**Hand-over after the customer visit: transport robot base**

The customer builds medicine cabinets and linen racks and sells them to hospitals. They want a low, self-driving robot base with a fixed load deck, to go under their own furniture and run among staff, patients and visitors. They expect to take 600 a year.

**Needs**
- Payload 100 kg, centred up to 300 mm above the deck. Loaded, it must take 250 N sideways at deck height.
- Their furniture has four M8 screws on 300 by 250 mm and two 6 mm dowels 300 mm apart. A six-pole plug takes power and joins the stop circuit.
- At most 700 mm long and 550 mm wide, with the deck no higher than 450 mm. It must turn on the spot within 900 mm.
- At most 60 kg empty, so that two people can lift it.
- 1.2 m/s on the level, for an eight-hour shift with half the time spent driving.
- Loaded, it climbs ramps of 1 in 12, stays put on them without power, and crosses bevelled door strips of 10 mm.
- It stops for people ahead. A light touch anywhere across the front also stops it, and the front survives a 150 N knock.
- Staff can stop it from either side and from behind. The emergency stop follows IEC 60947-5-5.
- If it dies loaded, one nurse can push it away with under 50 N.
- Indoor use, wiped with disinfectant daily. No cables outside.
- The hospitals' docks have two sprung contacts 60 mm apart, 120 mm above the floor, giving 29.2 V at 6 A, and a 38 kHz infrared beacon.
- Battery and electronics are reached with the furniture still on.

**Our side:** the usual general machine and sheet-metal shop, with welding, printing and assembly. Outside suppliers cover castings, forgings, extrusions, plastics, rubber, springs, stampings, finishes, circuit boards and drive components.

**Design reasoning**

**1. What the brief comes to in newtons**

I allow 45 kg for the robot, so 145 kg loaded. On 1 in 12 the slope pulls 145 × 9.81 × 0.083 = 118 N, and rolling adds about 2 %, or 28 N. A door strip may catch the nose, for which I take 800 N upward. Deck and nose get the brief's 250 N and 150 N.

**2. Six wheels that all stay on the floor**

The tyres must pull 146 N up the ramp. At a friction of 0.4 that needs 365 N on the two of them.
- *Sprung drive wheels between four castors:* springs set to 365 N would leave the empty robot (441 N) only 76 N on its castors.
- *Rigid wheels:* the tyres hang free whenever castors stand on a strip.
- *Chosen:* two unsprung rockers, each with a drive wheel 115 mm ahead of its pivot and a rear castor 100 mm behind. The front castors are fixed to the frame.

The payload now presses on the tyres. With the castors trailing 25 mm, it adds 981 × 179.5/305 × 125/240 / 2 = 150 N to each. I estimate 510 N on the pair when loaded, so the ramp asks a friction of 0.29.

The pivots lie at y 115, just behind the furniture's rear screws at y 114.5, so on level floor a load between the screws cannot lift the nose. Rubber buffers end the swing at about 5.5° each way, 11 mm at the wheel.

**3. Drive and holding**

Inboard gearmotors would lie where the battery and driver go. Hub motors in 165 mm wheels keep the middle free.

| | Needed per wheel | Available |
|---|---|---|
| Climbing 1 in 12 | 146 × 0.0825 / 2 = 6.0 N m | 8 N m rated, 15 peak, held to 12 by the driver |
| 1.2 m/s | 139 rpm | 200 rpm |
| Parked on 1 in 12 | 118 × 0.0825 / 2 = 4.9 N m | 8 N m spring-applied brake |

A selector at the tail lifts both brakes straight from the battery, past the main switch and driver. Should the pack fail, a small battery on the electronics tray, kept for the release alone, takes over.

**4. A box of thin walls**

The side walls stand 246 mm apart over their outer faces. Profiles 40 mm wide would leave 166 mm between them, and the battery is 168 mm wide. I therefore weld folded 3 mm S235: floor plate, two side frames and two cross members. Each rocker sits in a piece of 80 × 40 × 4 mm tube, welded into the corner of floor, side frame and cross member.

A roller under the nose hangs 12 mm clear and helps over higher edges. Its 800 N bends the floor's front tongue. As a free cantilever the tongue would see 800 × 88 / 237 = 297 MPa at its bend reliefs, above the 235 MPa yield. The nose plate therefore stands on its front end and holds it. With that end held fast, 800 × 34 × (1 − (34/122)²) / 2 / 237 = 53 MPa would remain. The top plate above it gives a little, so the stress will be higher and has to be load-tested.

**5. A deck that leaves the scanner its view**

The laser scanner sits in a 47 mm slot between body and deck. Of four corner posts, the front two would cut its view. One steel column (70 × 50 × 3 mm) and one aluminium post stand behind it, within a sector of about 40°, which leaves its 270° clear.

The 250 N side load bends the column's foot by 250 × 119 / 12,600 = 2.4 MPa. Tipping is 250 × 0.4 = 100 N m, against 145 × 9.81 × 0.141 = 201 N m with the castors turned inward.

The deck's underside is open over the scanner, with 6 mm all round the hood, so a sagging deck passes beside it. The load plate is 8 mm 6061, which gives the furniture's M8 screws 8 mm of thread.

**6. A nose that feels a touch**

A contact strip senses at one height only. Here the whole nose floats, from 39 to 278 mm above the floor and round both corners. Four springs hold it out with about 3.6 N each, 14 N in all. Either of two switches trips after about 0.6 mm. After 2.5 mm, ribs and posts meet the nose plate and carry the knock.

Stopping from 1.2 m/s in 2.5 mm would take 288 m/s², so the nose alone can protect only at a creep of 0.05 m/s. Even there, a loaded stop takes 1.0 of the 1.9 mm left after the trip: at a friction of 0.4, and with weight shifting off the tyres, it brakes at only about 1.3 m/s². Relay and driver must therefore respond in about 18 ms. That has to be confirmed, or the creep slowed. Above that speed, the scanner's protective field, which grows with speed, stops the robot first for whoever reaches up to its beam.

**7. Skins by their section**

The middle of the body has one section along its length, so it is bent 1.5 mm steel. The ends curve both ways and carry bosses, so they are moulded in PC-ABS with 3 mm walls. Moulded sides would need another large tool, at only 600 sets a year.

**8. Energy, stops and leads**

- Eight hours take 8 × 42 + 4 × 55 = 556 Wh. The bought 25.6 V, 30 Ah pack holds 768 Wh.
- A mushroom button on the deck's rear, a stop pad on each side, the furniture plug and the nose switches share a two-channel circuit with a latching safety relay.
- Motor leads leave through the hollow axles and hang in a free loop. Deck leads rise inside the pedestal. Grommets protect the leads in the cross members, the trays and the top plate.
- With a side cover off, a 208 × 90 mm window opens onto the electronics tray.

**Making, at 600 a year**
- *Frame sheets, stop brackets and end plates:* laser and press brake, with tabs in slots to locate the frame's welds. *Pivot brackets:* sawn tube. Clinch nuts and studs go in before welding, and the pivot bores are reamed in line afterwards.
- *Swing arms:* milled 6061. *Pins:* C45, turned, hardened and ground.
- *Top and load plates:* laser-cut 6061, drilled; the load plate's upper edges are milled.
- *Caps, panel, hatch and pads:* moulded, with draft along the pull; the rear cap's side openings need slides.
- *Bought:* hub motors with brakes, castors, roller, scanner, cameras, range sensors, both batteries, driver, computer, relay and switches.

**Assembly**
1. Weld and coat the frame; fit roller and front castors.
2. Build each rocker, slide it in from the rear, pin it, then fit the motor.
3. Fit driver, battery socket and the loaded electronics tray.
4. Screw down the top plate with column, post, pedestal and scanner.
5. Fit nose, tail and stop pads.
6. Lower the deck, screw it down and plug in its leads.
7. Hang the side covers in their keyholes, two screws each.
8. Slide in the battery, close the hatch, and test stops and brakes with the wheels raised.

For service, the side covers and rear hatch come off with the furniture in place.

**Check against the brief**

Five changes named below are still to be worked out and aren't in the model that follows: the low scanner, the tail's sensing edge, another on the deck's front, a brake release that springs back, and the way out for the motor driver, the scanner and the deck's board and sensors. All of them hold up its release.

| Target | Verdict |
|---|---|
| 100 kg on the deck | To be tested; I estimate 70 MPa in the load plate at the post |
| Load 300 mm up | To be tested: the nose lifts at about 2.4 m/s², and peak torque would give about 2.3. That is too close, so the driver holds each motor to 12 N m, for (2 × 12 / 0.0825 − 28) / 145 = 1.8 m/s², and to 10 N m when stopping from reverse, where rolling adds to the pull: (2 × 10 / 0.0825 + 28) / 145 = 1.9 m/s². The door strips must be tried with these limits |
| 250 N sideways | Met for tipping; sway to be tested |
| Furniture interface | Met: M8 on 300 × 250 mm, 6 mm dowel holes 300 mm apart, six-pole socket in the stop circuit |
| Size and turning | Met: 611 × 500 mm over the charging pads, deck at 400 mm, turns in about 730 mm |
| 60 kg | Met on estimate: 45 kg specified, though adding up the pieces points nearer 52 kg |
| 1.2 m/s, eight hours | Met by calculation with a new pack: 139 of 200 rpm, and 556 Wh of the 691 above its reserve. Under 556 / 0.9 = 618 Wh it must be replaced, sooner if the furniture draws power; how much is to be asked |
| Ramp, driving and parked | Met by calculation at a friction of 0.4; grip on wet floors to be tested |
| 10 mm bevelled strips | To be tested. From a standstill the tyres' 0.4 × 510 = 204 N climb only a gentle bevel, so the customer must give its slope |
| Stops for people and touch | Missed for a person lying below the scanner's view, and for a touch on the deck's fixed front, 325 to 400 mm up, which needs a sensing edge; otherwise to be tested |
| 150 N knock | To be tested |
| Stops at both sides and rear | Met; the rear button is bought to IEC 60947-5-5 |
| Push under 50 N | About 28 N on the level; to be tested. Missed on 1 in 12, at 118 + 28 = 146 N, and there the selector, which stays on, would let it roll away: it must spring back when let go, and the customer be asked who fetches the robot off a ramp. The brakes lift only with current, from the battery's reserve or 24 V on the charging pads. If the pack itself failed, they would drag with 2 × 8 / 0.0825 = 194 N, so the release has a small battery of its own: 25.6 × 0.6 = 15 Wh, which at 24 W lift both for over half an hour |
| Wiping, no outside cables | No cable shows; wiping to be tested |
| Dock | Met for the pads, 60 mm apart and 120 mm up, and for the infrared receiver; that the tail's sensing edge clears the dock is to be checked |
| Service access | Missed in part: the battery and all on the electronics tray are reached, but the motor driver under the tray and the board inside the deck can be exchanged only with the furniture off. So can the scanner, which the deck keeps from lifting out, and the cameras and range sensors in the deck's nose; they need a way out too. The driver must come out through the battery's bay, on a sled with the battery's socket, and the deck's board, moved from the middle to the deck's side, through a lid there; their leads have to be worked out. The side covers' screws, about 40 mm above the floor, take an angled key, which comes with each robot |

**Trade-offs I accept, save where a change is named**
- Loaded and going forward, it may stall at square steps of 8 to 10 mm and, as the motors are held to 12 N m, at lower ones too; those need a bevel.
- The scanner looks about 300 mm above the floor. Lower objects are left to the depth camera and the nose. At speed that could hurt someone lying there: a second safety scanner must look out low in the nose and stop the robot too. Its height, and the slit it costs the nose, have to be worked out.
- There is no touch sensing behind, so the driver lets it reverse at no more than 0.1 m/s. It could still pin someone against a wall, so the tail needs a sensing edge in the stop circuit, which gives way for longer than the robot takes to stop. The dock must not press it, or every docking would latch the stop. Its place and its travel have to be worked out.
- The slot for the roller's bolt leaves 6 mm of flat beside each turned-up edge of the floor's tongue. This is the first place to load-test.
- Underside, louvres and the opening over the scanner are not sealed, so there is no IP rating.
- The deck's nose is no load face.
- Large sheets have their edges brushed by hand before they are bent, which costs the shop a step.

design.py (build123d, millimetres) builds the pieces and their assembly, and ends with product, the parts list, where each made piece names the folder of its shop programs. Its other words: bodies: what moves as one, the first standing still; joins: how the copies of a body hold; joints: a tree, each at 0 in the pose drawn; stops: copies that meet at the end of a range; followers: pushed along until they touch; rolls: how it runs on the floor; springs: their two ends; cables: drawn only; order: each copy with the way it comes from, and how far; show: about six seconds of the product at work; along: threaded on before the wire is fixed; carries: the load of its use; yearly: how many are made in a year; spec: the ratings, loads, sizes and flows of such a product; drives: what moves each axis; tools: tool points with their payload. Part 1 of 4:

FILE: design.py
import functools
import math

from build123d import *

# Forward is -y and the robot's left is +x; the origin lies on the floor between the drive wheels.
# Rear pieces are built pointing to -y, like their fellows at the front, and turned round when placed.

SIDES = (1, -1)
FAR = 700  # longer than any piece


def tan(degrees):
    return math.tan(math.radians(degrees))


def paired(*points):
    """Each point and its mirror image in x."""
    return [(s * x, *rest) for x, *rest in points for s in SIDES]


def corners(w, h, x=0, y=0):
    return [(x + s * w / 2, y + end * h / 2) for end in (-1, 1) for s in SIDES]


# ---------------------------------------------------------------- body skin
HALF_W, HALF_L = 250, 305
SKIRT_Z, BODY_TOP = 39, 278
ROLL_R, ROLL_LOW, ROLL_HIGH = 40, 63, 248  # the skin rolls in below and above its upright wall
SHOULDER = 42  # degrees of the upper roll
RIM_R, RIM_W, RIM_T = 6, 35, 2  # the rim round the sunken top plate
SIDE_SEAL, END_SEAL = (8, 367, 4.8), (376, 6, 3)  # foam under the rim; spills leave by its four corners, over the castors
NOSE_DAM = (*END_SEAL[:2], 1.2)  # at the front a lower tape, which the moving nose clears
BOW_R = 2600  # crown of nose, tail and deck front in plan
FRONT_CORNER, REAR_CORNER = 62, 75
FRONT_SEAM, REAR_SEAM, SEAM_GAP = 195, 174, 0.8  # from the wheel axis; the hairline seams are opened to take the tolerances
MID_Y, MID_L = (REAR_SEAM - FRONT_SEAM) / 2, FRONT_SEAM + REAR_SEAM
WALL, COVER_T = 3, 1.5
SIDE_DRAFT, DRAFT, CORE_DRAFT = 1, 0.6, 1.1  # degrees, on the mouldings
SHUT_OFF, SKIRT_IN = 3, 9  # the inner edges of rim and skirt lean by so many degrees, for the mould's halves to shut along them; the skirt's lies so far inside the wall
INSIDE_R = WALL / 2  # in the mouldings' inside corners
PANEL_LOW, PANEL_HIGH, PANEL_END, PANEL_R, PANEL_GAP = 102, 237, 224, 22, 0.8
BEVEL_DEEP = 2.4
PANEL_BEVEL = (14, 4.5, 8)  # widths of the bevel below, above and at the ends
PANEL_EDGE = ((0, WALL + 1), (0, BEVEL_DEEP), (0.9, 1.1), (2.4, 0.25), (4.5, -0.3))  # its rounded edge: (inward, depth)
PANEL_RIBS, PANEL_RIB_T, PANEL_RIB_END = (113, 143, 195, 227), 2.1, 245  # they carry a knock to the nose plate
BUMPER_TRAVEL = 2.5  # the whole nose is the bumper: cap and panel float as one, until their posts and ribs meet the nose plate
NOSE_EDGE = FRONT_SEAM + SEAM_GAP + BUMPER_TRAVEL  # the seam behind the nose is wider by its travel
STRAP_X, STRAP_W, STRAP_T, CAP_BOSS_WAY = 120, 16, 3, 11  # two straps behind the nose plate tie cap and panel together
SPRING_OD, SPRING_WIRE, SPRING_COILS, SPRING_L, SPRING_FREE = 12, 0.8, 5, 17, 24  # one on each boss, 4 N
BUMPER_SWITCH_X, BUMPER_SWITCH_D = 180, 12
STRIP_HALF, STRIP_H, STRIP_Z = 199, 7.5, 167.5
STRIP_BEVEL = (8, 2, 6)
DIFFUSER_H, DIFFUSER_DEEP, DIFFUSER_HALF = 10, 5, 204
EYE_Z, EYE_W, EYE_H, EYE_BEVEL = 261.5, 10, 6, 1.5  # infrared eye in the front shoulder
EYE_PLAY = 0.7  # round its lens, past which the nose moves
PAD, PAD_R, PAD_Y, PAD_Z, PAD_GAP = 40, 5, 222, 158, 1  # stop pads; their gap is opened so that they can't jam
PAD_DEEP, PAD_WALL = 14, 2
BOSS_D, PILOT_D = 8, 2.8  # for 3.5 mm tapping screws
CAP_BOSS_Z, PANEL_BOSS_Z = (78, 250), (125, 215)  # the panel's bosses guide the nose
FRONT_BOSSES, PANEL_BOSSES = (paired(*[(STRAP_X, z) for z in heights]) for heights in (CAP_BOSS_Z, PANEL_BOSS_Z))
CAP_POSTS = paired((98, CAP_BOSS_Z[0]), (180, CAP_BOSS_Z[0]), (50, CAP_BOSS_Z[1]), (175, CAP_BOSS_Z[1]))  # they carry a knock on the cap
REAR_BOSSES = paired((60, 250), (160, 250), (175, 165), (160, 96))
REAR_SONARS, REAR_SONAR_NOSE, REAR_SONAR_BACK = paired((134, 165)), 20, 25  # they watch the way back to the dock
HATCH_HALF, HATCH_TOP, HATCH_GAP = 114, 146, 0.5  # battery hatch
HATCH_SCREWS = paired((100, 66), (100, 128))
CONTACT, CONTACT_X, CONTACT_Z, CONTACT_SUNK = (40, 20, 3), 30, 120, 2.5  # charging pads
SWITCHES_X, SWITCHES_Z, DOCK_EYE_Z, SWITCH_HOLE = 24, 213, 168, 22.3  # main switch and reset, 22 mm panel mounting
WELL, WELL_Y = (92, 44), HALF_L - 11  # the well that keeps them behind the skin
RELEASE_X, RELEASE_Y = 150, HALF_L - 15  # the brake release, in a round well of its own
FAN_AT, SPEAKER_AT, LOUVRE, LOUVRE_PITCH = (85, 200), (-85, 200), (56, 4), 8

# ---------------------------------------------------------------- deck skin
DECK_HALF_W, DECK_FRONT, DECK_REAR, DECK_CORNER = 195, 300, 246, 34
DECK_LOW, DECK_TOP = 325, 400
CHIN_Z, CHIN_IN, BROW_Z, BROW_IN = 349, 24, 382, 7  # the bevels under and over the deck's front band
SONAR_X, SONAR_Z, SONAR_PITCH, SONAR_D, SONAR_L = 141, 365.5, 30, 18, 13
SLEEVE_H, SLEEVE_GRIP, SLEEVE_LIP, SLEEVE_WAY = 23, 0.3, 1.5, 12
DEPTH_Z, DEPTH_WINDOW, DEPTH_CAMERA, DEPTH_PITCH = 336, (93, 19.5), (90, 25, 25), 45
CAMERA_Z, CAMERA_WINDOW, CAMERA_PITCH = 390.5, 15, 16
WINDOW_T, WINDOW_LEDGE = 1, 2.5
CLIFF_EYE, CLIFF_FLARE, CLIFF_PITCH, CLIFF_DOWN, CLIFF_SCREWS = (10, 5.5), 50, 27, 2.7, 10
CREASE_Y, CREASE_SLOPE, CREASE_STEP = 293, 9, 0.3  # the wedge in which the band runs out at the deck's front corners
ESTOP_Z, ESTOP_NOTCH = 362, (44, 34)  # emergency stop on the deck's rear face, and its way through the stay
PEDESTAL_NOSE, PEDESTAL_KNEE, PEDESTAL_BACK, PEDESTAL_HALF_W, PEDESTAL_R = -26, 138, 182, 117, 10
PEDESTAL_WALL, PEDESTAL_BOSS_H, PEDESTAL_GAP = 3.5, 12, 0.8
PEDESTAL_BOSSES = [(0, -12), *paired((110, 175))]
LIDAR_Y, LIDAR_BASE, LIDAR_BASE_H, LIDAR_PITCH, LIDAR_D = -197, 58, 15, 49, (52, 48)
LIDAR_TOP = DECK_LOW - 2  # the laden deck sags, and has to stay off the hood
LIDAR_PLAY = 6  # tray and cap are open over the hood, by so much all round, so that no load on the deck bears on it
LIDAR_FLANGE = 2.5  # the window's foot, the top of the base's height
LIDAR_CAN = (50, 28)  # the part that hangs under the top plate
POST_Y, POST, POST_PITCH = -150, (15, 25), 12
CHIN = Plane((0, CHIN_IN * (CHIN_Z - DEPTH_Z) / (CHIN_Z - DECK_LOW) - DECK_FRONT, DEPTH_Z), (1, 0, 0), (0, DECK_LOW - CHIN_Z, -CHIN_IN))
BROW = Plane((0, BROW_IN * (CAMERA_Z - BROW_Z) / (DECK_TOP - BROW_Z) - DECK_FRONT, CAMERA_Z), (1, 0, 0), (0, BROW_Z - DECK_TOP, BROW_IN))
SONARS = paired(*[(SONAR_X + s * SONAR_PITCH / 2,) for s in SIDES])
CLIFF_HOLES = paired(*[(SONAR_X + s * CLIFF_PITCH / 2, -CLIFF_DOWN) for s in SIDES])

# ---------------------------------------------------------------- running gear
WHEEL_D, WHEEL_W, WHEEL_X, HUB_R = 165, 54, 207, 56
AXLE_Z, AXLE_D, AXLE_FLAT, AXLE_END = WHEEL_D / 2, 16, 7, 127  # hub motor shaft: 16 h7 with a flat
BRAKE_D, BRAKE_L = 84, 20  # on the motor's inner face
CASTOR_X, CASTOR_Y, CASTOR_D, CASTOR_TRAIL, CASTOR_H = 166, 215, 75, 25, 96
CASTOR_GAP, CASTOR_TREAD, CASTOR_PLATE, CASTOR_PITCH, CASTOR_PLATE_T = 27, 16, 60, 46, 5  # castor plate: holes for M6 on 46 x 46
ROLLER_Y, ROLLER_Z, ROLLER_D, ROLLER_W, ROLLER_GAP = -235, 39.5, 55, 28, 31
# Each swing arm is a rocker, with a drive wheel at its nose and a rear castor at its tail, so that all six wheels follow the floor
# and the tyres' load grows with the payload: 210 N on the two empty, 510 N laden. In pitch the body stands on the front castors
# and the pivots. These lie behind the payload's rear screws, so that no load between the screws lifts the nose, nor the motors'
# torque, held to 12 N m, with 100 kg centred 300 mm over the deck. They lie low, so that driving takes little load off the tyres.
ARM_X, ARM_W, ARM_BOSS, PIVOT_Y, PIVOT_Z = CASTOR_X - CASTOR_PITCH / 2, 29, 14, 115, 65  # under the castor's inner bolts
ARM_DEEP, ARM_TAIL_T, ARM_KNEES, ARM_FILLET = 40, 18, (-85, -69, -41, 24, 65), 7  # measured from the pivot
CASTOR_PAD = (75, CASTOR_PLATE, 5)
PIN_D, PIN_PLAY, BUSH_D, BUSH_L, BUSH_FLANGE, BUSH_PRESS = 12, 0.02, 14, 12, 20, 0.04  # 12 g6 pin, bushes in 14 H7 bores
CLIP_GROOVE, CLIP_T, PIN_END, CLIP_WAY = (11.5, 1.1), 1, 3, 26  # DIN 471, 12 mm
BRACKET, BRACKET_Y = (40, 80, 4), 46  # the rectangular tube in which an arm rocks, and its front end
CAP, CAP_PITCH = (28, 50, 12), (17, 30)
BUFFER_D, BUFFER_H, BUFFER_STUD, BUFFER_Y = (20, 17), 10, 15, -55  # ahead of the pivot, over and under the arm

# ---------------------------------------------------------------- frame
FRAME_T, PLATE_T = 3, 2
FLOOR_Z, FLOOR_HALF_W, FLOOR_HALF_L, FLOOR_EAR = 45, 127, 144, (228, 88)  # z of its upper face
FLOOR_STEP = 170  # its half width under the pivot brackets
RAIL_X, RAIL_H, RAIL_SPAN = 85, 24, (150, 256)
FLARE_L, FLARE_H, FLARE_OUT = 16, 16, 4.5  # the rear rails' ends are bent out, and gather the battery
GUIDE, GUIDE_LEAD, GUIDE_X, GUIDE_Y = (14, 44, 8), (4, 16), 84.5, 70  # they centre the battery's nose on its socket
FOOT_X, FOOT_Y, FOOT_SCREW = (88, 112), 262, (100, 269)
CROSS_Y, SIDE_X, FLANGE = 139, ARM_X - BRACKET[0] / 2, 26  # outer faces of cross members and side frames
TOP_Z, TOP_T, TOP_PLATE = 273, 5, (452, 554, 45)
FRAME_TOP = TOP_Z - TOP_T
BAY_HALF, BAY_TOP = 88, 137  # the battery's way through cross member and tail plate
TAB, TAB_PLAY, CROSS_TAB_X, SIDE_TAB_Y = 20, 0.4, 185, 70
CROSS_WAY, GROMMET_D = (85, 222), 30
COVER_FLANGE, COVER_FLANGE_W, STUD_Y, STUD_Z = (100, 238), 31, 157, (110, 214)
STUD_D, STUD_HEAD, STUD_NECK, COVER_DROP = 5, (12, 1.5), 4, 10  # a side cover's studs drop into keyholes, which only hold it in
KEYHOLE_PLAY = 2  # all round each stud and its head, for the scatter of the welded frame
COVER_SCREWS, COVER_BRACKET = corners(436, 224), (24, 46)  # two screws through the floor plate locate the cover and draw it down
TOP_SCREWS = paired(*[(x, s * 154) for x in (70, 185) for s in SIDES])
SEAT_W, SEAT_END, SEAT_TOP = 90, 250, 184  # seats of the front castors
SEAT_LIP, SEAT_LIP_SPAN, SEAT_TONGUE, BACKING_GAP = 245, (176, 226), 70, 1  # lip and tongue back the caps and their plates against a knock
STOP_BRACKET, SWITCH_KEY = (56, 20), (3.2, 13)  # its height and its length behind the switch; the hole's notch to IEC 60947-5-1
LUG = 63  # length of the roller lugs, between two ribs
END_Y, END_HALF_W, END_FLANGE, NOSE_WING, TAIL_WING = 281.5, 190, 243, 68, 88  # nose and tail plates; the rear castors rise under the tail's wings
END_SCREWS = paired((55, -255), (145, -255))
COLUMN_Y, COLUMN_TUBE, COLUMN_FLANGE, COLUMN_PITCH = 108, (70, 50, 3), (130, 64, 8), (104, 40)
RISER = (0, 40)  # where the deck's cables come up inside the pedestal
LOAD_T, TRAY_T = 8, 2
LOAD_Z = DECK_TOP - LOAD_T
PAYLOAD_HOLES, PAYLOAD_DOWELS, PAYLOAD_WAY = corners(300, 250, y=MID_Y), paired((150, MID_Y)), 40  # payload face: M8 on 300 x 250
DOWEL_DEEP, LOAD_SEAL = 4.5, (1.2, 6)  # the dowel holes are blind, and foam tape closes the seam round the load plate
SOCKET_SCREWS, SOCKET_RING = paired((32, RISER[1])), (44, 2)
DECK_PILLARS = corners(350, 320, y=MID_Y)
SENSOR_Y, SENSOR_HALF_W, SENSOR_BACK, SENSOR_SEAT = 280, 151, 170, 30  # sensor plate; its slope lies 30 behind the chin
SENSOR_T, SENSOR_RELIEF = FRAME_T, 2  # it carries a person's weight on the deck's nose
SENSOR_ARM, SENSOR_FLANGE, SENSOR_HEEL = (82, 116), 25, 100  # its arms: from and to in x, the depth of their flanges, and their rear ends
ROOF_RIB_X, ROOF_RIB_T, ROOF_RIB_END = 108, 2.4, 252  # the front cap's roof stands on the arms by two ribs
SENSOR_BOSSES, SENSOR_SCREWS = paired((45, 382), (100, 382)), paired((100, -183), (100, -112))
STAY_Y, STAY_HALF_W, STAY_BACK, STAY_LOW = 230, 130, 150, 362  # the bracket of the deck's rear cap
STAY_BOSSES, STAY_SCREWS = paired((40, 374), (115, 374)), paired((40, -162), (115, -162))
ROOF_PADS = [(x, y) for y in (-FRONT_SEAM - 10, REAR_SEAM + 10) for x in (-100, 0, 100)]  # they carry a hand's weight on the deck's caps

# ---------------------------------------------------------------- electrics
BATTERY, BATTERY_EAR = (168, 250, 90), (100, 97)
BATTERY_FRONT = END_Y + PLATE_T - BATTERY[1]
INLET, INLET_PITCH, INLET_GAP = (36, 20, 34), 48, 1  # the socket that the battery slides into; its ears seat first
INLET_AT = (0, BATTERY_FRONT - INLET_GAP - INLET[1] / 2)
BAIL, BAIL_WIRE, BAIL_AT = (100, 40), 6, (0, BATTERY[1] + 5, 55)  # the pack's folding handle
FUSE, FUSE_AT, FUSE_PITCH = (40, 20, 20), (64, 112), 52
BRANCH, BRANCH_AT, BRANCH_PITCH = (16, 22, 20), ((100, 84), (24, 78)), 34  # the fuses of the power board's two feeds: switched, and from the battery's side
RELEASE_PACK, RELEASE_PACK_AT, RELEASE_PACK_PITCH = (54, 30, 58), (60, -112.5), 64  # the brake release's own battery, for when the pack fails
RESISTOR, RESISTOR_AT, RESISTOR_PITCH = (27, 60, 26), (-98, -66), 72
DRIVER, DRIVER_AT, DRIVER_PITCH = (150, 97, 31), (0, -80), (140, 70)
SHELF_Z, SHELF, SHELF_WAY = 145, (228, 264), (42, 2)  # the electronics tray
BRAKE_WAY, BRAKE_WAY_D = (6, -112), 20  # where the brakes' leads come up through it
SHELF_TOP = SHELF_Z + TRAY_T
SHELF_PILLARS = corners(208, 236)
MOTOR_LEAD, CLIP_X, CLIP_Y, CLIP_DROP, CLIP_HOLE = 7.5, 96, -59, 11, 4.8  # the clips that hold the motors' leads under the tray
COMPUTER, COMPUTER_AT, COMPUTER_PITCH = (120, 100, 44), (-52, 58), (70, 112)
RELAY, RELAY_AT, RELAY_PITCH = (22.5, 90, 50), (100, 2), 102
CONTACTOR, CONTACTOR_AT, CONTACTOR_PITCH = (40, 44, 42), (64, 62), 56
EAR_W, EAR_T = 12, 4  # the ears by which these units are screwed down
BOARD_T, BOARD_CORNER, BOARD_LIFT, BOARD_EDGE, STANDOFF_HOLE = 1.6, 2, 6, 4.5, 4.2
POWER_BOARD, POWER_AT = (104, 92), (-62, -60)
CONTROL_BOARD, CONTROL_AT = (84, 72), (40, -60)
DECK_BOARD, DECK_BOARD_AT = (96, 44), (0, -80)
POWER_PLUGS = {"supply": (43, 20), "control": (46, 0), "relay": (44, -22), "computer": (28, 38), "payload": (9, 38), "charge": (-12, 38), "fan": (-32, 38), "lidar": (-24, -38),
               "pack": (-45, 22), "release": (-37, -35), "driver": (35, -39), "brake 1": (23, -39), "brake 2": (12, -39),
               "reserve": (44, -33)}
CONTROL_PLUGS = {"supply": (-35, 0), "computer": (-22, 29), "deck": (-2, 29), "driver": (20, 29), "relay": (35, 10), "dock eye": (35, -10), "light": (-18, -29), "front eye": (16, -29),
                 "battery": (-35, 17), "sonar 1": (-1, -29), "sonar 2": (-35, -17)}
DECK_PLUGS = {"bus": (0, 14), "cliff 1": (26, 14), "cliff 2": (-26, 14), "sonar 1": (28, -14), "sonar 2": (-28, -14), "sonar 3": (10, -14), "sonar 4": (-10, -14)}
LIGHT_BOARD, LIGHT_LIFT, LIGHT_HOLES = (340, 24), 3, paired((56, -7.5), (165, -7.5))
LIGHT_POSTS = [(x, STRIP_Z + z) for x, z in LIGHT_HOLES]
FAN, FAN_T, FAN_PITCH, SPEAKER, SPEAKER_PITCH = 60, 15, 50, 40, 32
EYE_PITCH, EYE_DROP = 20, 6
LEAD_SLOT, LEAD_SLOT_DROP = (16, 9), 4  # an infrared eye's plug passes through it
AERIAL, AERIAL_X, AERIAL_Z = (60, 16, 1), 75, 346

CLEAR = {3: 3.4, 4: 4.5, 5: 5.5, 6: 6.6, 8: 9}  # clearance holes
PITCH = {3: 0.5, 4: 0.7, 5: 0.8, 6: 1, 8: 1.25, 12: 1, 18: 1, 22: 1.5}
CLINCH = {3: (4.2, 6.3, 1.5), 4: (5.4, 7.9, 2), 5: (6.4, 8.7, 2), 6: (8.7, 11, 4)}  # self-clinching nuts: hole, body, height
EDGE_BREAK = 0.3  # on the cut edges that a hand meets, where a piece is too large to tumble: plate is chamfered, sheet is brushed before it is bent
SINK = 2.24  # ISO 10642 head, in diameters
MIN, MAX = (Align.CENTER, Align.CENTER, Align.MIN), (Align.CENTER, Align.CENTER, Align.MAX)
UP, DOWN, AHEAD, ASTERN, LEFT, RIGHT = (0, 0, 1), (0, 0, -1), (0, -1, 0), (0, 1, 0), (1, 0, 0), (-1, 0, 0)
TURNED = Rot(0, 0, 180)


# ================================================================ helpers
def facing(way, *points):
    """Places at the points, their z along `way`."""
    return [Plane(p, z_dir=way).location for p in points]


def level(points, z):
    return [(x, y, z) for x, y in points]


def upright(points, y):
    return [(x, y, z) for x, z in points]


def board_holes(size, at=(0, 0)):
    return corners(size[0] - 2 * BOARD_EDGE, size[1] - 2 * BOARD_EDGE, *at)


def in_line(at, dx=0, dy=0):
    return [(at[0] + s * dx / 2, at[1] + s * dy / 2) for s in SIDES]


def bow(x):
    """How far the crowned ends fall back at x."""
    return BOW_R - math.sqrt(BOW_R**2 - x**2)


def holes(points, d, depth, way=UP):
    with Locations(*facing(way, *points)):
        Hole(d / 2, depth)


def countersinks(points, d, depth, way=UP):
    with Locations(*facing(way, *points)):
        CounterSinkHole(CLEAR[d] / 2, SINK * d / 2, depth, 90)


def round_off(points, r):
    """Fillets the corners of the open sketch that lie at the points."""
    sketch = BuildSketch._get_context()
    fillet([v for v in sketch.vertices() if any(math.dist((v.X, v.Y), p) < 0.01 for p in points)], r)


def break_edges(sheet, t, size):
    """Breaks the cut edges on both faces of a sheet t thick, but for its round holes; size 0 leaves them as cut."""
    if size:
        normals = {}
        for face in sheet.faces():
            for edge in face.edges():
                normals.setdefault(edge, []).append(face.normal_at(edge @ 0.5))
        chamfer([e for e, n in normals.items() if not e.is_closed and abs(e.length - t) > 0.01 and n[0].get_angle(n[-1]) > 60], size)


def bent(t, *middle):
    """The section of a sheet t thick along its middle line, with bends of inside radius t."""
    line = [Vector(p) for p in middle]
    normals = [Vector(0, 0, 1).cross(b - a).normalized() for a, b in zip(line, line[1:])]
    mitres = [normals[0], *[(a + b) / (1 + a.dot(b)) for a, b in zip(normals, normals[1:])], normals[-1]]
    sides = {s: [tuple(p + m * s * t / 2)[:2] for p, m in zip(line, mitres)] for s in SIDES}
    with BuildSketch() as section:
        Polygon(*sides[-1], *sides[1][::-1], align=None)
        for k, (a, b) in enumerate(zip(normals, normals[1:]), 1):
            inside = 1 if a.cross(b).Z > 0 else -1
            round_off([sides[inside][k]], t)
            round_off([sides[-inside][k]], 2 * t)
    return section.sketch


def turned(*profile, rounds=(), r=0):
    """A solid of revolution about z from (radius, z) corners."""
    with BuildPart() as piece:
        with BuildSketch(Plane.XZ):
            Polygon(*profile, align=None)
            if rounds:
                round_off(rounds, r)
        revolve(axis=Axis.Z)
    return piece.part


def ring(inner, outer, low, high):
    return turned((inner, low), (outer, low), (outer, high), (inner, high))


def end_plan(half_w, end, seam, corner, draft, inset=0, crown=BOW_R):
    """Plan of an end cap, carried on well past its seam."""
    with BuildSketch() as plan:
        side = [(half_w - inset - (y - seam) * tan(draft), -y) for y in (seam - 2 * ROLL_R, end - inset + bool(crown))]
        Polygon(*side[::-1], *[(-x, y) for x, y in side], align=None)
        if crown:
            with Locations((0, crown - end)):
                Circle(crown - inset, mode=Mode.INTERSECT)
        fillet([v for v in plan.vertices() if v.Y < -seam and abs(v.X) > 1], corner - inset)
    return plan.sketch


def nose_plan(inset=0):
    return end_plan(HALF_W, HALF_L, FRONT_SEAM, FRONT_CORNER, SIDE_DRAFT, inset)


def drafted(z, seam, way, inset=0):
    """The plane through height z at the seam that leans toward the cap's end: a roof (way 1) or a floor (way -1), or its inner face."""
    under = inset - 0.4 if inset else 0  # the wall thickens toward the end
    return Plane((0, -seam, z - way * under), x_dir=(1, 0, 0), z_dir=(0, -way * tan(CORE_DRAFT if inset else DRAFT), 1))


def bosses(points, y, inside):
    """Cored screw bosses that run from the face y to the wall of `inside`."""
    reach = 26
    with BuildPart() as posts:
        with Locations(*facing(AHEAD, *upright(points, -y))):
            Cone(BOSS_D / 2, BOSS_D / 2 + reach * tan(DRAFT), reach, align=MIN)
            Cone(PILOT_D / 2, PILOT_D / 2 - reach * tan(DRAFT), reach, align=MIN, mode=Mode.SUBTRACT)
        add(inside, mode=Mode.INTERSECT)
    return posts.part


# ================================================================ body skin
@functools.cache
def body_end(seam, corner, inset=0):
    """One end of the body as a solid; with an inset, the room inside it."""
    plan = end_plan(HALF_W, HALF_L, seam, corner, SIDE_DRAFT, inset)
    with BuildPart() as end:
        extrude(Plane.XY.offset(ROLL_LOW - ROLL_R + inset) * plan, ROLL_HIGH - ROLL_LOW + 2 * (ROLL_R - inset))
        back = end.faces().sort_by(Axis.Y)[-1].edges()
        levels = end.edges().group_by(Axis.Z)
        fillet([e for e in levels[0] + levels[-1] if e not in back], ROLL_R - inset)
        split(bisect_by=Plane.XZ.offset(seam + SEAM_GAP), keep=Keep.TOP)
        split(bisect_by=drafted(BODY_TOP - (RIM_T if inset else 0), seam, 1), keep=Keep.BOTTOM)
        fillet([e for e in end.faces().sort_by(Axis.Z)[-1].edges() if e.center().Y < -seam - 1], RIM_R - inset)
        split(bisect_by=drafted(SKIRT_Z, seam, -1), keep=Keep.TOP)
    return end.part


@functools.cache
def body_room(seam, corner):
    """The room inside a body cap, carried on through its two openings: the rim's, in which the top plate shows, and the skirt's."""
    with BuildPart() as room:
        for z, inset, way in ((ROLL_HIGH, RIM_W, UP), (ROLL_LOW, SKIRT_IN, DOWN)):
            extrude(Plane.XY.offset(z) * end_plan(HALF_W, HALF_L, seam, corner, SHUT_OFF, inset), 2 * ROLL_R, dir=way)
        split(bisect_by=Plane.XZ.offset(seam + SEAM_GAP), keep=Keep.TOP)
        add(body_end(seam, corner, WALL))
    return room.part


@functools.cache
def nose_line():
    return Wire(nose_plan().edges().sort_by(Axis.Y)[:-1])


def on_nose(run, z, depth):
    """The point that lies `run` along the nose from its middle, at height z, `depth` under the skin."""
    line = nose_line()
    way = 1 if (line @ 1).X > 0 else -1
    u = 0.5 + way * run / line.length
    return line @ u + Vector(0, 0, way).cross(line % u) * depth + Vector(0, 0, z)


def nose_outline(low, high, half, r, depth):
    """A rounded rectangle wrapped round the nose."""
    edges, quarter = [], [(math.sin(k * math.pi / 16), math.cos(k * math.pi / 16)) for k in range(9)]
    for s, z, other in ((1, low, high), (-1, high, low)):
        edges.append(Edge.make_spline([on_nose(s * (half - r) * k / 40, z, depth) for k in range(-40, 41)]))
        edges.append(Edge.make_spline([on_nose(s * (half - r + r * a), z + s * r * (1 - b), depth) for a, b in quarter]))
        edges.append(Edge.make_line(on_nose(s * half, z + s * r, depth), on_nose(s * half, other - s * r, depth)))
        edges.append(Edge.make_spline([on_nose(s * (half - r + r * b), other - s * r * (1 - a), depth) for a, b in quarter]))
    return Wire(edges)


def nose_groove(low, high, half, r, bevel, edge):
    """A ring that parts the nose's wall: bevelled outside, and inside shaped by `edge`."""
    past = 1.25  # the bevel runs on past the skin
    under, over, ends = (w * past for w in bevel)
    outer = [nose_outline(low - under, high + over, half + ends, r + min(ends, (under + over) / 2), BEVEL_DEEP * (1 - past))]
    outer += [nose_outline(low, high, half, r, depth) for depth in (BEVEL_DEEP, WALL + 1)]
    inner = [nose_outline(low + step, high - step, half - step, r - step, depth) for step, depth in edge]
    straight = [inner[-1], *outer, *inner[:2]]
    faces = [f for pair in zip(straight, straight[1:]) for f in Shell.make_loft(pair, ruled=True).faces()]
    return Solid(Shell(faces + (Shell.make_loft(inner[1:]).faces() if len(inner) > 2 else [])))


@functools.cache
def nose_walls():
    """The nose's wall, parted by the groove: the cap's share and the panel's."""
    half = nose_line().length / 2 - (PANEL_END - FRONT_SEAM + 2 * ROLL_R)
    edge = [(PANEL_GAP + step, depth) for step, depth in PANEL_EDGE]
    with BuildPart() as wall:
        add(body_end(FRONT_SEAM, FRONT_CORNER))
        add(body_room(FRONT_SEAM, FRONT_CORNER), mode=Mode.SUBTRACT)
        add(nose_groove(PANEL_LOW, PANEL_HIGH, half, PANEL_R, PANEL_BEVEL, edge), mode=Mode.SUBTRACT)
    return sorted(wall.solids(), key=lambda s: s.bounding_box().min.Z)


def eye_opening(z, skin):
    """The bevelled oval that an infrared eye looks through; the skin lies at y = -skin."""
    with BuildPart() as opening:
        for depth, more in ((-2 * EYE_BEVEL, 3 * EYE_BEVEL), (EYE_BEVEL, 0), (2 * WALL, 0)):
            with BuildSketch(Plane.XZ.offset(skin - depth)), Locations((0, z)):
                SlotOverall(EYE_W + 2 * more, EYE_H + 2 * more)
        loft(ruled=True)
    return opening.part


def make_front_cap():
    inside = body_end(FRONT_SEAM, FRONT_CORNER, WALL - 0.5)
    with BuildPart() as cap:
        add(nose_walls()[0])
        split(bisect_by=Plane.XZ.offset(NOSE_EDGE), keep=Keep.TOP)
        add([bosses(FRONT_BOSSES, END_Y - PLATE_T, inside), bosses(CAP_POSTS, END_Y + BUMPER_TRAVEL, inside)])
        add(eye_opening(EYE_Z, HALF_L - ROLL_R + math.sqrt(ROLL_R**2 - (EYE_Z - ROLL_HIGH) ** 2)), mode=Mode.SUBTRACT)
    return cap.part


def make_front_panel():
    slot = nose_groove(STRIP_Z - STRIP_H / 2, STRIP_Z + STRIP_H / 2, STRIP_HALF, STRIP_H / 2 - 0.25, STRIP_BEVEL, [(1, WALL + 1), (1, -0.6)])
    wall = (nose_walls()[1] - slot).solids().sort_by(SortBy.VOLUME)[-1]
    with BuildPart() as ledges:  # the diffuser lies on the lower one
        for s in SIDES:
            extrude(Plane.XY.offset(STRIP_Z + 0.4 + s * (DIFFUSER_H / 2 + 0.4)) * (nose_plan(WALL - 0.5) - nose_plan(WALL + 2.5)), s * 1.6, dir=UP)
        with Locations((0, -HALF_L, STRIP_Z)):
            Box(LIGHT_BOARD[0], 2 * ROLL_R, ROLL_R, mode=Mode.INTERSECT)
    with BuildPart() as ribs:
        with BuildSketch(Plane.YZ), Locations(*[(0, z) for z in PANEL_RIBS]):
            taper = [(-HALF_L, PANEL_RIB_T / 2), (-PANEL_RIB_END, PANEL_RIB_T / 2 - (HALF_L - PANEL_RIB_END) * tan(DRAFT))]
            Polygon(*[(y, -z) for y, z in taper], *taper[::-1], align=None)
        extrude(amount=HALF_W, both=True)
        with BuildSketch():
            edge = [(END_HALF_W, -END_Y - BUMPER_TRAVEL), (HALF_W, -PANEL_RIB_END - BUMPER_TRAVEL), (HALF_W, -HALF_L)]
            Polygon(*edge[::-1], *[(-x, y) for x, y in edge], align=None)
            add(nose_plan(WALL - 0.5), mode=Mode.INTERSECT)
        extrude(amount=BODY_TOP, dir=UP, mode=Mode.INTERSECT)
    inside = body_end(FRONT_SEAM, FRONT_CORNER, WALL - 0.5)
    with BuildPart() as seats:  # for the springs
        with Locations(*facing(AHEAD, *upright(PANEL_BOSSES, -END_Y - SPRING_L))):
            Cylinder(SPRING_OD / 2 + 0.75, WALL, align=MIN)
            Cylinder(BOSS_D / 2 - 1, WALL, align=MIN, mode=Mode.SUBTRACT)
        add(inside, mode=Mode.INTERSECT)
    with BuildPart() as panel:
        add(wall)
        add([ledges.part, ribs.part, seats.part])
        add(bosses(PANEL_BOSSES, END_Y - PLATE_T, inside))
    return panel.part


def make_bumper_spring():
    return ring(SPRING_OD / 2 - SPRING_WIRE, SPRING_OD / 2, 0, SPRING_L)


def make_bumper_strap():
    """It lies along y, the origin on its lowest hole. The springs draw it against the nose plate."""
    low, high = CAP_BOSS_Z
    with BuildPart() as strap:
        with BuildSketch(), Locations((0, (high - low) / 2)):
            SlotCenterToCenter(high - low, STRAP_W, rotation=90)
        extrude(amount=STRAP_T)
        holes([(0, z - low, 0) for z in CAP_BOSS_Z + PANEL_BOSS_Z], 4, STRAP_T)
    return strap.part


def make_diffuser():
    with BuildSketch() as plan:
        add(nose_plan(WALL))
        add(nose_plan(WALL + DIFFUSER_DEEP), mode=Mode.SUBTRACT)
        with Locations((0, -HALF_L)):
            Rectangle(2 * DIFFUSER_HALF, 2 * ROLL_R, mode=Mode.INTERSECT)
    with BuildPart() as bar:
        extrude(plan.sketch, DIFFUSER_H, dir=UP)
    return bar.part


def pad_opening(side):
    with BuildPart() as opening:
        with BuildSketch(Plane.YZ.offset(side * (HALF_W - ROLL_R / 2))), Locations((-PAD_Y, PAD_Z)):
            RectangleRounded(PAD, PAD, PAD_R)
        extrude(amount=side * FAR / 4)
    return opening.part


def switch_well(wall=0):
    """The wells in the rear cap; with a wall, the lumps that hold them."""
    with BuildPart() as well:
        for x, y, length in ((0, WELL_Y, WELL[0]), (RELEASE_X, RELEASE_Y, WELL[1])):
            with BuildSketch(Plane.XZ.offset(y - wall)), Locations((x, SWITCHES_Z)):
                add(oval(length + 2 * wall, WELL[1] + 2 * wall))
            extrude(amount=ROLL_R / 2, taper=-2 * SIDE_DRAFT)
            fillet(well.edges(Select.LAST).group_by(Axis.Y)[-1], INSIDE_R + wall)
    return well.part


@functools.cache
def tail_room():
    """The room inside the rear cap, round the lumps of its wells."""
    with BuildPart() as room:
        add(body_room(REAR_SEAM, REAR_CORNER))
        add(switch_well(WALL), mode=Mode.SUBTRACT)
        fillet(room.edges(Select.NEW), INSIDE_R)
    return room.part


def make_rear_cap():
    with BuildPart() as cap:
        add(body_end(REAR_SEAM, REAR_CORNER))
        add(tail_room(), mode=Mode.SUBTRACT)
        add(switch_well(), mode=Mode.SUBTRACT)
        with BuildSketch(Plane.XZ.offset(END_Y)):  # hatch, switches, sonars and louvres
            RectangleRounded(2 * HATCH_HALF, 2 * HATCH_TOP, 8)
            with Locations(*paired((SWITCHES_X, SWITCHES_Z)), (RELEASE_X, SWITCHES_Z)):
                Circle(SWITCH_HOLE / 2)
            with Locations(*REAR_SONARS):
                Circle(SONAR_D / 2 + 0.75)
            with Locations(FAN_AT, SPEAKER_AT), GridLocations(0, LOUVRE_PITCH, 1, 7):
                SlotOverall(*LOUVRE)
        extrude(amount=ROLL_R, mode=Mode.SUBTRACT)
        add([eye_opening(DOCK_EYE_Z, HALF_L), *[pad_opening(s) for s in SIDES]], mode=Mode.SUBTRACT)
        add(bosses(REAR_BOSSES, END_Y, body_end(REAR_SEAM, REAR_CORNER, WALL - 0.5)))
    return cap.part


def hatch_wells():
    """The wells in which the hatch's screws sit."""
    with BuildPart() as wells:
        with Locations(*facing(AHEAD, *upright(HATCH_SCREWS, -END_Y - WALL))):
            Cone(4.2, 4.2 + ROLL_R * tan(SIDE_DRAFT), ROLL_R, align=MIN)
            Cylinder(CLEAR[4] / 2, WALL, align=MAX)
        with BuildSketch(Plane.XZ.offset(HALF_L - CONTACT_SUNK)), Locations(*paired((CONTACT_X, CONTACT_Z))):
            RectangleRounded(CONTACT[0] + 0.4, CONTACT[1] + 0.4, 3.2)
        extrude(amount=ROLL_R)
    return wells.part


def make_battery_hatch():
    with BuildPart() as hatch:
        add(body_end(REAR_SEAM, REAR_CORNER))
        add(body_room(REAR_SEAM, REAR_CORNER), mode=Mode.SUBTRACT)
        with BuildSketch(Plane.XZ.offset(END_Y)):
            RectangleRounded(2 * (HATCH_HALF - HATCH_GAP), 2 * (HATCH_TOP - HATCH_GAP), 8 - HATCH_GAP)
        extrude(amount=ROLL_R, mode=Mode.INTERSECT)
        with BuildPart():
            with Locations(*facing(AHEAD, *upright(HATCH_SCREWS, -END_Y))):
                Cone(6.2, 6.2 + ROLL_R * tan(SIDE_DRAFT), ROLL_R, align=MIN)
            with BuildSketch(Plane.XZ.offset(HALF_L - CONTACT_SUNK - 2.5)), Locations(*paired((CONTACT_X, CONTACT_Z))):
                RectangleRounded(CONTACT[0] + 5, CONTACT[1] + 5, 5.5)
            extrude(amount=2 * WALL)
            add(body_end(REAR_SEAM, REAR_CORNER, WALL - 0.5), mode=Mode.INTERSECT)
        add(hatch_wells(), mode=Mode.SUBTRACT)
        holes(upright(paired((CONTACT_X, CONTACT_Z)), CONTACT_SUNK - HALF_L), CLEAR[4], WALL, AHEAD)
    return hatch.part


def make_charging_contact():
    with BuildPart() as contact:
        with BuildSketch():
            RectangleRounded(*CONTACT[:2], 3)
            Circle(2, mode=Mode.SUBTRACT)
        extrude(amount=CONTACT[2])
    return contact.part


PLUNGER_D, PLUNGER_FLAT, PLUNGER_PRESS, PLUNGER_OUT, CRUSH_RIB = 12, 5, 0.4, 32, 0.8  # the flat keeps the pad square
STOP_TRAVEL = 2.5  # less than the cap's wall, so that the pad stays in its opening
SWITCH_X = CASTOR_X + SEAT_W / 2  # the face that carries a stop switch
PAD_PLANE = Plane((SWITCH_X, -PAD_Y, PAD_Z), (0, 1, 0), LEFT)


def make_stop_pad():
    """About the axis of its switch, z = 0 on the switch's mounting face."""
    skin, under = (PAD_PLANE.to_local_coords(body_end(REAR_SEAM, REAR_CORNER, inset)) for inset in (0, 2.5))
    back, size, r = HALF_W - SWITCH_X - PAD_DEEP, PAD - 2 * PAD_GAP, PAD_R - PAD_GAP
    with BuildPart() as hollow:
        with BuildSketch(Plane.XY.offset(back)):
            RectangleRounded(size - 2 * PAD_WALL, size - 2 * PAD_WALL, r - PAD_WALL)
        extrude(amount=PAD_DEEP, taper=DRAFT)
        with Locations((0, 0, back)):  # the socket for the plunger, with a shoulder to stop on
            Cone(PLUNGER_D / 2 + PAD_WALL, PLUNGER_D / 2 + PAD_WALL + PAD_DEEP * tan(DRAFT), PAD_DEEP, align=MIN, mode=Mode.SUBTRACT)
        bore = PLUNGER_D / 2 + 0.1
        mouth = bore + (PLUNGER_OUT - back) * tan(DRAFT)
        add(turned((0, back), (mouth + 0.5, back), (mouth, back + 0.5), (bore, PLUNGER_OUT), (bore - 1, PLUNGER_OUT), (bore - 1.2, back + PAD_DEEP), (0, back + PAD_DEEP)))
        with BuildSketch(Plane.XY.offset(back + PAD_DEEP)), Locations((PLUNGER_FLAT + 1 - (back + PAD_DEEP - PLUNGER_OUT) * tan(DRAFT), 0)):
            Rectangle(2, 8)
        extrude(amount=-PAD_DEEP, taper=DRAFT, mode=Mode.SUBTRACT)
        with Locations((0, 0, PLUNGER_OUT)), PolarLocations((PLUNGER_D - PLUNGER_PRESS) / 2 + CRUSH_RIB, 2, 120, 240):  # crush ribs
            Cone(CRUSH_RIB - 0.1, CRUSH_RIB, PLUNGER_OUT - back - 1, align=MAX, mode=Mode.SUBTRACT)
        add(under, mode=Mode.INTERSECT)
        fillet([e for e in hollow.edges(Select.NEW) if math.hypot(e.center().X, e.center().Y) > PLUNGER_D], PAD_WALL / 2)
    with BuildPart() as pad:
        with BuildSketch(Plane.XY.offset(back)):
            RectangleRounded(size, size, r)
        extrude(amount=PAD_DEEP + 1, taper=DRAFT)
        add(skin, mode=Mode.INTERSECT)
        add(hollow.part, mode=Mode.SUBTRACT)
    return pad.part


def make_side_cover(edge_break=EDGE_BREAK):
    """The skin's own section in sheet steel; x = 0 on its outer face."""
    sine, cosine = math.sin(math.radians(SHOULDER)), math.cos(math.radians(SHOULDER))
    flat = (BODY_TOP - ROLL_HIGH - ROLL_R * sine - RIM_R * (1 - sine)) / cosine
    hem = -math.degrees(math.asin((ROLL_LOW - SKIRT_Z) / ROLL_R))
    rim = (-ROLL_R + (ROLL_R - RIM_R) * cosine - flat * sine, BODY_TOP - RIM_R)
    with BuildPart() as cover:
        with BuildSketch(Plane.XZ):
            with BuildLine():
                ends = []
                for t in (0, COVER_T):
                    low = CenterArc((-ROLL_R, ROLL_LOW), ROLL_R - t, hem, -hem)
                    high = CenterArc((-ROLL_R, ROLL_HIGH), ROLL_R - t, 0, SHOULDER)
                    edge = CenterArc(rim, RIM_R - t, SHOULDER, 90 - SHOULDER)
                    Line(low @ 1, high @ 0)
                    Line(high @ 1, edge @ 0)
                    ends.append((low @ 0, Line(edge @ 1, (-RIM_W, BODY_TOP - t)) @ 1))
                for a, b in zip(*ends):
                    Line(a, b)
            make_face()
        extrude(amount=MID_L / 2, both=True)
        break_edges(cover, COVER_T, edge_break)
    return cover.part


def make_cover_bracket():
    """The origin lies under its foot, on its screw."""
    t, (w, h) = COVER_T, COVER_BRACKET
    wall = HALF_W - 1.5 * t - COVER_SCREWS[0][0]
    with BuildPart() as bracket:
        extrude(Plane.XZ * bent(t, (-w / 2, t / 2), (w / 2, t / 2), (wall, h / 2), (wall, h)), w / 2, both=True)
        holes([(0, 0, 0)], CLINCH[4][0], t)
    return bracket.part

# ================================================================ deck skin
def roof_and_floor(room, seam):
    """The edges along which a deck cap's wall meets its roof and its floor."""
    faces = room.faces().sort_by(Axis.Z)
    return [e for e in faces[0].edges() + faces[-1].edges() if e.center().Y < -seam - 2 * SEAM_GAP]


@functools.cache
def deck_nose(inset=0):
    """The deck's front end as a solid; with an inset, the room inside it."""
    plan = end_plan(DECK_HALF_W, DECK_FRONT, FRONT_SEAM, DECK_CORNER, CORE_DRAFT if inset else DRAFT, inset)
    chin, brow = CHIN_IN / (CHIN_Z - DECK_LOW), BROW_IN / (DECK_TOP - BROW_Z)
    low, high = CHIN_Z + inset * math.tan(math.atan(chin) / 2), BROW_Z - inset * math.tan(math.atan(brow) / 2)
    with BuildPart() as nose:
        extrude(Plane.XY.offset(low) * plan, high - low, dir=UP)
        for z, way in ((low, Vector(0, chin, -1)), (high, Vector(0, brow, 1))):
            extrude(Plane.XY.offset(z) * plan, (CHIN_IN + 2) * way.length, dir=way)
        if not inset:
            with BuildPart():
                extrude(Plane.XY.offset(low) * end_plan(DECK_HALF_W, DECK_FRONT, FRONT_SEAM, DECK_CORNER, DRAFT, CREASE_STEP), CHIN_IN / 2, dir=(0, tan(CREASE_SLOPE), -1))
                split(bisect_by=Plane((0, -CREASE_Y, low), z_dir=(0, tan(CREASE_SLOPE), 1)), keep=Keep.TOP)
        split(bisect_by=Plane.XZ.offset(FRONT_SEAM + SEAM_GAP), keep=Keep.TOP)
        split(bisect_by=drafted(DECK_TOP, FRONT_SEAM, 1, inset), keep=Keep.BOTTOM)
        split(bisect_by=drafted(DECK_LOW, FRONT_SEAM, -1, inset), keep=Keep.TOP)
        if inset:
            fillet(roof_and_floor(nose, FRONT_SEAM), INSIDE_R)
            fillet(nose.edges().filter_by(GeomType.CIRCLE).filter_by_position(Axis.Z, low - 0.1, low + 0.1), INSIDE_R)  # behind the chin's crease
    return nose.part


@functools.cache
def deck_tail(inset=0):
    """The deck's rear end as a solid; with an inset, the room inside it."""
    plan = end_plan(DECK_HALF_W, DECK_REAR, REAR_SEAM, DECK_CORNER, CORE_DRAFT if inset else DRAFT, inset, crown=0)
    with BuildPart() as tail:
        extrude(Plane.XY.offset(DECK_LOW - 1) * plan, DECK_TOP - DECK_LOW + 2, dir=UP)
        split(bisect_by=Plane.XZ.offset(REAR_SEAM + SEAM_GAP), keep=Keep.TOP)
        split(bisect_by=drafted(DECK_TOP, REAR_SEAM, 1, inset), keep=Keep.BOTTOM)
        split(bisect_by=drafted(DECK_LOW, REAR_SEAM, -1, inset), keep=Keep.TOP)
        if inset:
            fillet(roof_and_floor(tail, REAR_SEAM), INSIDE_R)
    return tail.part


def oval(length, height):
    with BuildSketch() as outline:
        SlotOverall(length, height) if length > height else Circle(height / 2)
    return outline.sketch


def window_seat(face, length, height):
    """The recess for a window in a slanting face and the aperture behind it; both draw along y."""
    lean = face.z_dir.Z / face.z_dir.Y * WINDOW_T
    floor, more = face.offset(-WINDOW_T), abs(lean) + 0.2
    with BuildPart() as seat:
        extrude(floor * Pos(0, -lean / 2) * oval(length + more, height + more), 2 * WALL, dir=AHEAD)
        extrude(floor * oval(length - 2 * WINDOW_LEDGE, height - 2 * WINDOW_LEDGE), 1.5 * WALL, dir=ASTERN)
    return seat.part


def cliff_eyes():
    """The cliff sensors' openings in the chin; they widen inward, so that the mould's core draws out of them."""
    past = 0.6  # they start so far outside the skin
    with BuildPart() as eyes:
        for x, y in CLIFF_HOLES:
            for depth in (-past, WALL + 1):
                with BuildSketch(CHIN.offset(bow(x) * CHIN.z_dir.Y - depth)), Locations((x, y)):
                    SlotOverall(*[size + 2 * depth * tan(CLIFF_FLARE) for size in CLIFF_EYE])
            loft()
    return eyes.part


def lidar_way():
    """The opening in the deck's underside over the lidar's hood; it widens to the rear, so that the cap's mould shuts along it."""
    r = LIDAR_D[1] / 2
    half = r + LIDAR_PLAY
    side = [(half + end * half * tan(SHUT_OFF), LIDAR_Y + end * half) for end in (-1, 1)]
    with BuildSketch() as way:
        Polygon(*side, *[(-x, y) for x, y in side[::-1]], align=None)
        fillet(way.vertices(), r)
    return way.sketch


def roof_ribs():
    """They bear on the sensor plate from where its bend ends."""
    low = LOAD_Z - (DECK_FRONT - SENSOR_Y + 2 * SENSOR_T) * tan(DRAFT)
    with BuildPart() as ribs:
        with BuildSketch(Plane.XZ.offset(DECK_FRONT)), Locations(*paired((ROOF_RIB_X, low))):
            Rectangle(ROOF_RIB_T, DECK_TOP - low, align=(Align.CENTER, Align.MIN))
        extrude(amount=ROOF_RIB_END - DECK_FRONT, taper=DRAFT)
        add(deck_nose(WALL - 0.5), mode=Mode.INTERSECT)
    return ribs.part


def make_deck_front_cap():
    with BuildPart() as cap:
        add(deck_nose())
        add(deck_nose(WALL), mode=Mode.SUBTRACT)
        with BuildSketch(Plane.XZ.offset(SENSOR_Y)), Locations(*paired((SONAR_X, SONAR_Z))):
            SlotOverall(SONAR_PITCH + SLEEVE_H, SLEEVE_H)
        extrude(amount=ROLL_R, mode=Mode.SUBTRACT)
        add([window_seat(CHIN, *DEPTH_WINDOW), window_seat(BROW, CAMERA_WINDOW, CAMERA_WINDOW)], mode=Mode.SUBTRACT)
        add(bosses(SENSOR_BOSSES, SENSOR_Y, deck_nose(WALL - 0.5)))
        add(roof_ribs())
        add(cliff_eyes(), mode=Mode.SUBTRACT)
        extrude(Plane.XY.offset(DECK_LOW) * lidar_way(), 2 * WALL, mode=Mode.SUBTRACT)
    return cap.part


def make_deck_rear_cap():
    with BuildPart() as cap:
        add(deck_tail())
        add(deck_tail(WALL), mode=Mode.SUBTRACT)
        add(bosses(STAY_BOSSES, STAY_Y, deck_tail(WALL - 0.5)))
        holes([(0, -DECK_REAR, ESTOP_Z)], SWITCH_HOLE, 2 * WALL, AHEAD)
    return cap.part


def window(length, height):
    with BuildPart() as pane:
        extrude(oval(length, height), -WINDOW_T)
    return pane.part


def make_depth_window():
    return window(*DEPTH_WINDOW)


def make_camera_window():
    return window(CAMERA_WINDOW, CAMERA_WINDOW)


SLEEVE_PLANE = Plane((SONAR_X, -SENSOR_Y, SONAR_Z), (1, 0, 0), AHEAD)


def make_sonar_sleeve():
    """z = 0 on its back, whose upper edge rests on the sensor plate; its face is the deck's skin, and its lip lies against the wall inside."""
    with BuildPart() as sleeve:
        for more, inset in ((SLEEVE_GRIP / 2, 0), (SLEEVE_LIP, WALL)):
            with BuildPart():
                extrude(oval(SONAR_PITCH + SLEEVE_H + 2 * more, SLEEVE_H + 2 * more), ROLL_R)
                add(SLEEVE_PLANE.to_local_coords(deck_nose(inset)), mode=Mode.INTERSECT)
        holes(level(in_line((0, 0), SONAR_PITCH), 0), SLEEVE_WAY, ROLL_R)
        with Locations(*[(x, y, DECK_FRONT - bow(SONAR_X + x) - SONAR_L - SENSOR_Y) for x, y in in_line((0, 0), SONAR_PITCH)]):  # each sonar stops on a shoulder
            Cylinder(SONAR_D / 2 - SLEEVE_GRIP, ROLL_R, align=MIN, mode=Mode.SUBTRACT)
    return sleeve.part


def make_deck_tray(edge_break=EDGE_BREAK):
    x, low = DECK_HALF_W - TRAY_T / 2, TRAY_T / 2
    with BuildPart() as tray:
        extrude(Plane.XZ.offset(-MID_Y) * bent(TRAY_T, (-x, DECK_TOP - DECK_LOW), (-x, low), (x, low), (x, DECK_TOP - DECK_LOW)), MID_L / 2, both=True)
        with BuildSketch():
            with Locations((0, COLUMN_Y)):
                RectangleRounded(COLUMN_FLANGE[0] + 3, COLUMN_FLANGE[1] + 3, 7)
            with Locations((0, POST_Y)):
                RectangleRounded(POST[0] + 1.5, POST[1] + 1.5, 1)
            with Locations(RISER):
                Circle(GROMMET_D / 2)
            add(lidar_way())
        extrude(amount=TRAY_T, mode=Mode.SUBTRACT)
        holes(level(DECK_PILLARS, 0), 5, TRAY_T)
        holes(level(board_holes(DECK_BOARD, DECK_BOARD_AT), 0), STANDOFF_HOLE, TRAY_T)
        break_edges(tray, TRAY_T, edge_break)
    return tray.part


def load_plan(more=0):
    with BuildSketch() as plan, Locations((0, MID_Y)):
        RectangleRounded(2 * (DECK_HALF_W - TRAY_T - SEAM_GAP + more), MID_L + 2 * more, 1 + more)
    return plan.sketch


def make_load_plate():
    with BuildPart() as plate:
        extrude(load_plan(), LOAD_T)
        holes([(*RISER, 0)], PAYLOAD_WAY, LOAD_T)
        chamfer(plate.edges().group_by(Axis.Z)[-1], EDGE_BREAK)
        holes(level(PAYLOAD_HOLES, 0), 8, LOAD_T)
        holes(level(PAYLOAD_DOWELS, LOAD_T), 6, DOWEL_DEEP)
        for d, points in LOAD_SINKS:
            countersinks(level(points, LOAD_T), d, LOAD_T)
    return plate.part


COLUMN_SCREWS, POST_SCREWS = corners(*COLUMN_PITCH, y=COLUMN_Y), in_line((0, POST_Y), dy=POST_PITCH)
BRACKET_SCREWS = SENSOR_SCREWS + [(x, -y) for x, y in STAY_SCREWS]
LOAD_SINKS = ((8, COLUMN_SCREWS), (5, POST_SCREWS + DECK_PILLARS), (4, BRACKET_SCREWS + SOCKET_SCREWS))
SLOPE = CHIN.offset(-SENSOR_SEAT)
SLOPE_HOLES = paired((DEPTH_PITCH / 2, 0), *[(SONAR_X + s * CLIFF_SCREWS / 2, -CLIFF_DOWN) for s in SIDES])
CAMERA_SCREWS = paired((CAMERA_PITCH / 2, SENSOR_BOSSES[0][1]))


def make_sensor_plate():
    """The deck's nose hangs on it: two flanged arms reach back under the load plate, on both sides of the post."""
    t, middle = SENSOR_T, SLOPE.offset(-SENSOR_T / 2)
    toe = middle.from_local_coords((0, -11))
    wall, top, side, low = t / 2 - SENSOR_Y, LOAD_Z - t / 2, SENSOR_ARM[1] - t / 2, LOAD_Z - SENSOR_FLANGE
    knee = toe.Z + (toe.Y - wall) * (CHIN_Z - DECK_LOW) / CHIN_IN
    corner_x, corner_y = SENSOR_ARM[1] - 2 * t, 2 * t - SENSOR_Y  # where the bends of wall and flange would meet
    ear = (corner_x - SENSOR_RELIEF, LOAD_Z - 2 * t - SENSOR_RELIEF)
    with BuildPart() as plate:
        extrude(Plane.YZ * bent(t, (-SENSOR_HEEL, top), (wall, top), (wall, knee), (toe.Y, toe.Z)), SENSOR_HALF_W, both=True)
        with BuildSketch(Plane.XZ):
            with Locations(*paired((83, knee + 4))):  # leaves three tabs on the slope; the cameras' leads pass between them
                Rectangle(96, ROLL_R, align=(Align.CENTER, Align.MAX))
            with Locations(*paired((ear[0] + SENSOR_HALF_W / 2, ear[1]))):  # the wall's ears stand out past the arms
                Rectangle(SENSOR_HALF_W, ROLL_R, align=(Align.CENTER, Align.MIN))
            round_off(paired(ear), SENSOR_RELIEF / 2)
        extrude(amount=FAR, mode=Mode.SUBTRACT)
        extrude(Plane.XZ.offset(SENSOR_HEEL) * bent(t, (-side, low), (-side, top), (side, top), (side, low)), -corner_y - SENSOR_RELIEF - SENSOR_HEEL, dir=AHEAD)
        with BuildSketch(Plane.XY.offset(LOAD_Z)):
            with Locations((0, -SENSOR_BACK)):
                RectangleRounded(2 * SENSOR_ARM[0], SENSOR_BACK, 20, align=(Align.CENTER, Align.MIN))
            with Locations(*paired((corner_x, corner_y))):
                Circle(SENSOR_RELIEF)
        extrude(amount=-t, mode=Mode.SUBTRACT)
        holes(level(SENSOR_SCREWS, LOAD_Z), CLINCH[4][0], t)
        holes(upright(SENSOR_BOSSES, -SENSOR_Y), 4, t, AHEAD)
        holes(upright(CAMERA_SCREWS, -SENSOR_Y), CLEAR[3], t, AHEAD)
        holes([SLOPE.from_local_coords(p) for p in SLOPE_HOLES], CLEAR[3], t, SLOPE.z_dir)
    return plate.part


def make_deck_stay():
    t = PLATE_T
    with BuildPart() as stay:
        extrude(Plane.YZ * bent(t, (-STAY_BACK, LOAD_Z - t / 2), (t / 2 - STAY_Y, LOAD_Z - t / 2), (t / 2 - STAY_Y, STAY_LOW)), STAY_HALF_W, both=True)
        with BuildSketch(Plane.XZ.offset(STAY_Y)), Locations((0, ESTOP_Z)):
            RectangleRounded(*ESTOP_NOTCH, 2)
        extrude(amount=-t, mode=Mode.SUBTRACT)
        holes(level(STAY_SCREWS, LOAD_Z), CLINCH[4][0], t)
        holes(upright(STAY_BOSSES, -STAY_Y), 4, t, AHEAD)
    return stay.part


def pedestal_plan(inset=0):
    with BuildSketch() as plan:
        side = [(PEDESTAL_HALF_W, PEDESTAL_KNEE), (PEDESTAL_HALF_W, PEDESTAL_BACK)]
        Polygon((0, PEDESTAL_NOSE), *side, *[(-x, y) for x, y in side[::-1]], align=None)
        fillet(plan.vertices(), PEDESTAL_R)
        if inset:
            offset(amount=-inset)
    return plan.sketch


def make_pedestal_cover():
    """A wedge that keeps within 40 degrees of the lidar's sweep."""
    high = DECK_LOW - TOP_Z - PEDESTAL_GAP
    with BuildPart() as cover:
        extrude(pedestal_plan(), high, taper=DRAFT)
        with BuildPart(mode=Mode.SUBTRACT):
            extrude(Plane.XY.offset(high) * pedestal_plan(PEDESTAL_WALL - high * tan(CORE_DRAFT)), -high, taper=CORE_DRAFT)
        with Locations(*PEDESTAL_BOSSES):
            Cone(BOSS_D / 2 + 0.3, BOSS_D / 2, PEDESTAL_BOSS_H, align=MIN)
            Cone(PILOT_D / 2, PILOT_D / 2 - 0.15, PEDESTAL_BOSS_H - 2, align=MIN, mode=Mode.SUBTRACT)
    return cover.part


POST_TAP = 13


def make_post():
    with BuildPart() as post:
        Box(*POST, LOAD_Z - TOP_Z, align=MIN)
        for z in (0, LOAD_Z - TOP_Z):
            holes(level(in_line((0, 0), dy=POST_PITCH), z), 5, POST_TAP)
    return post.part


COLUMN_L = LOAD_Z - TOP_Z - 2 * COLUMN_FLANGE[2]


def make_column_tube():
    w, h, t = COLUMN_TUBE
    with BuildPart() as tube:
        with BuildSketch():
            RectangleRounded(w, h, 2 * t)
            RectangleRounded(w - 2 * t, h - 2 * t, t, mode=Mode.SUBTRACT)
        extrude(amount=COLUMN_L)
    return tube.part


def make_column_flange():
    with BuildPart() as flange:
        with BuildSketch():
            RectangleRounded(*COLUMN_FLANGE[:2], 6)
            SlotOverall(COLUMN_TUBE[0] - 20, COLUMN_TUBE[1] - 20, mode=Mode.SUBTRACT)
        extrude(amount=COLUMN_FLANGE[2])
        holes(level(corners(*COLUMN_PITCH), 0), 8, COLUMN_FLANGE[2])
    return flange.part


LIDAR_SCREWS = corners(LIDAR_PITCH, LIDAR_PITCH, y=LIDAR_Y)
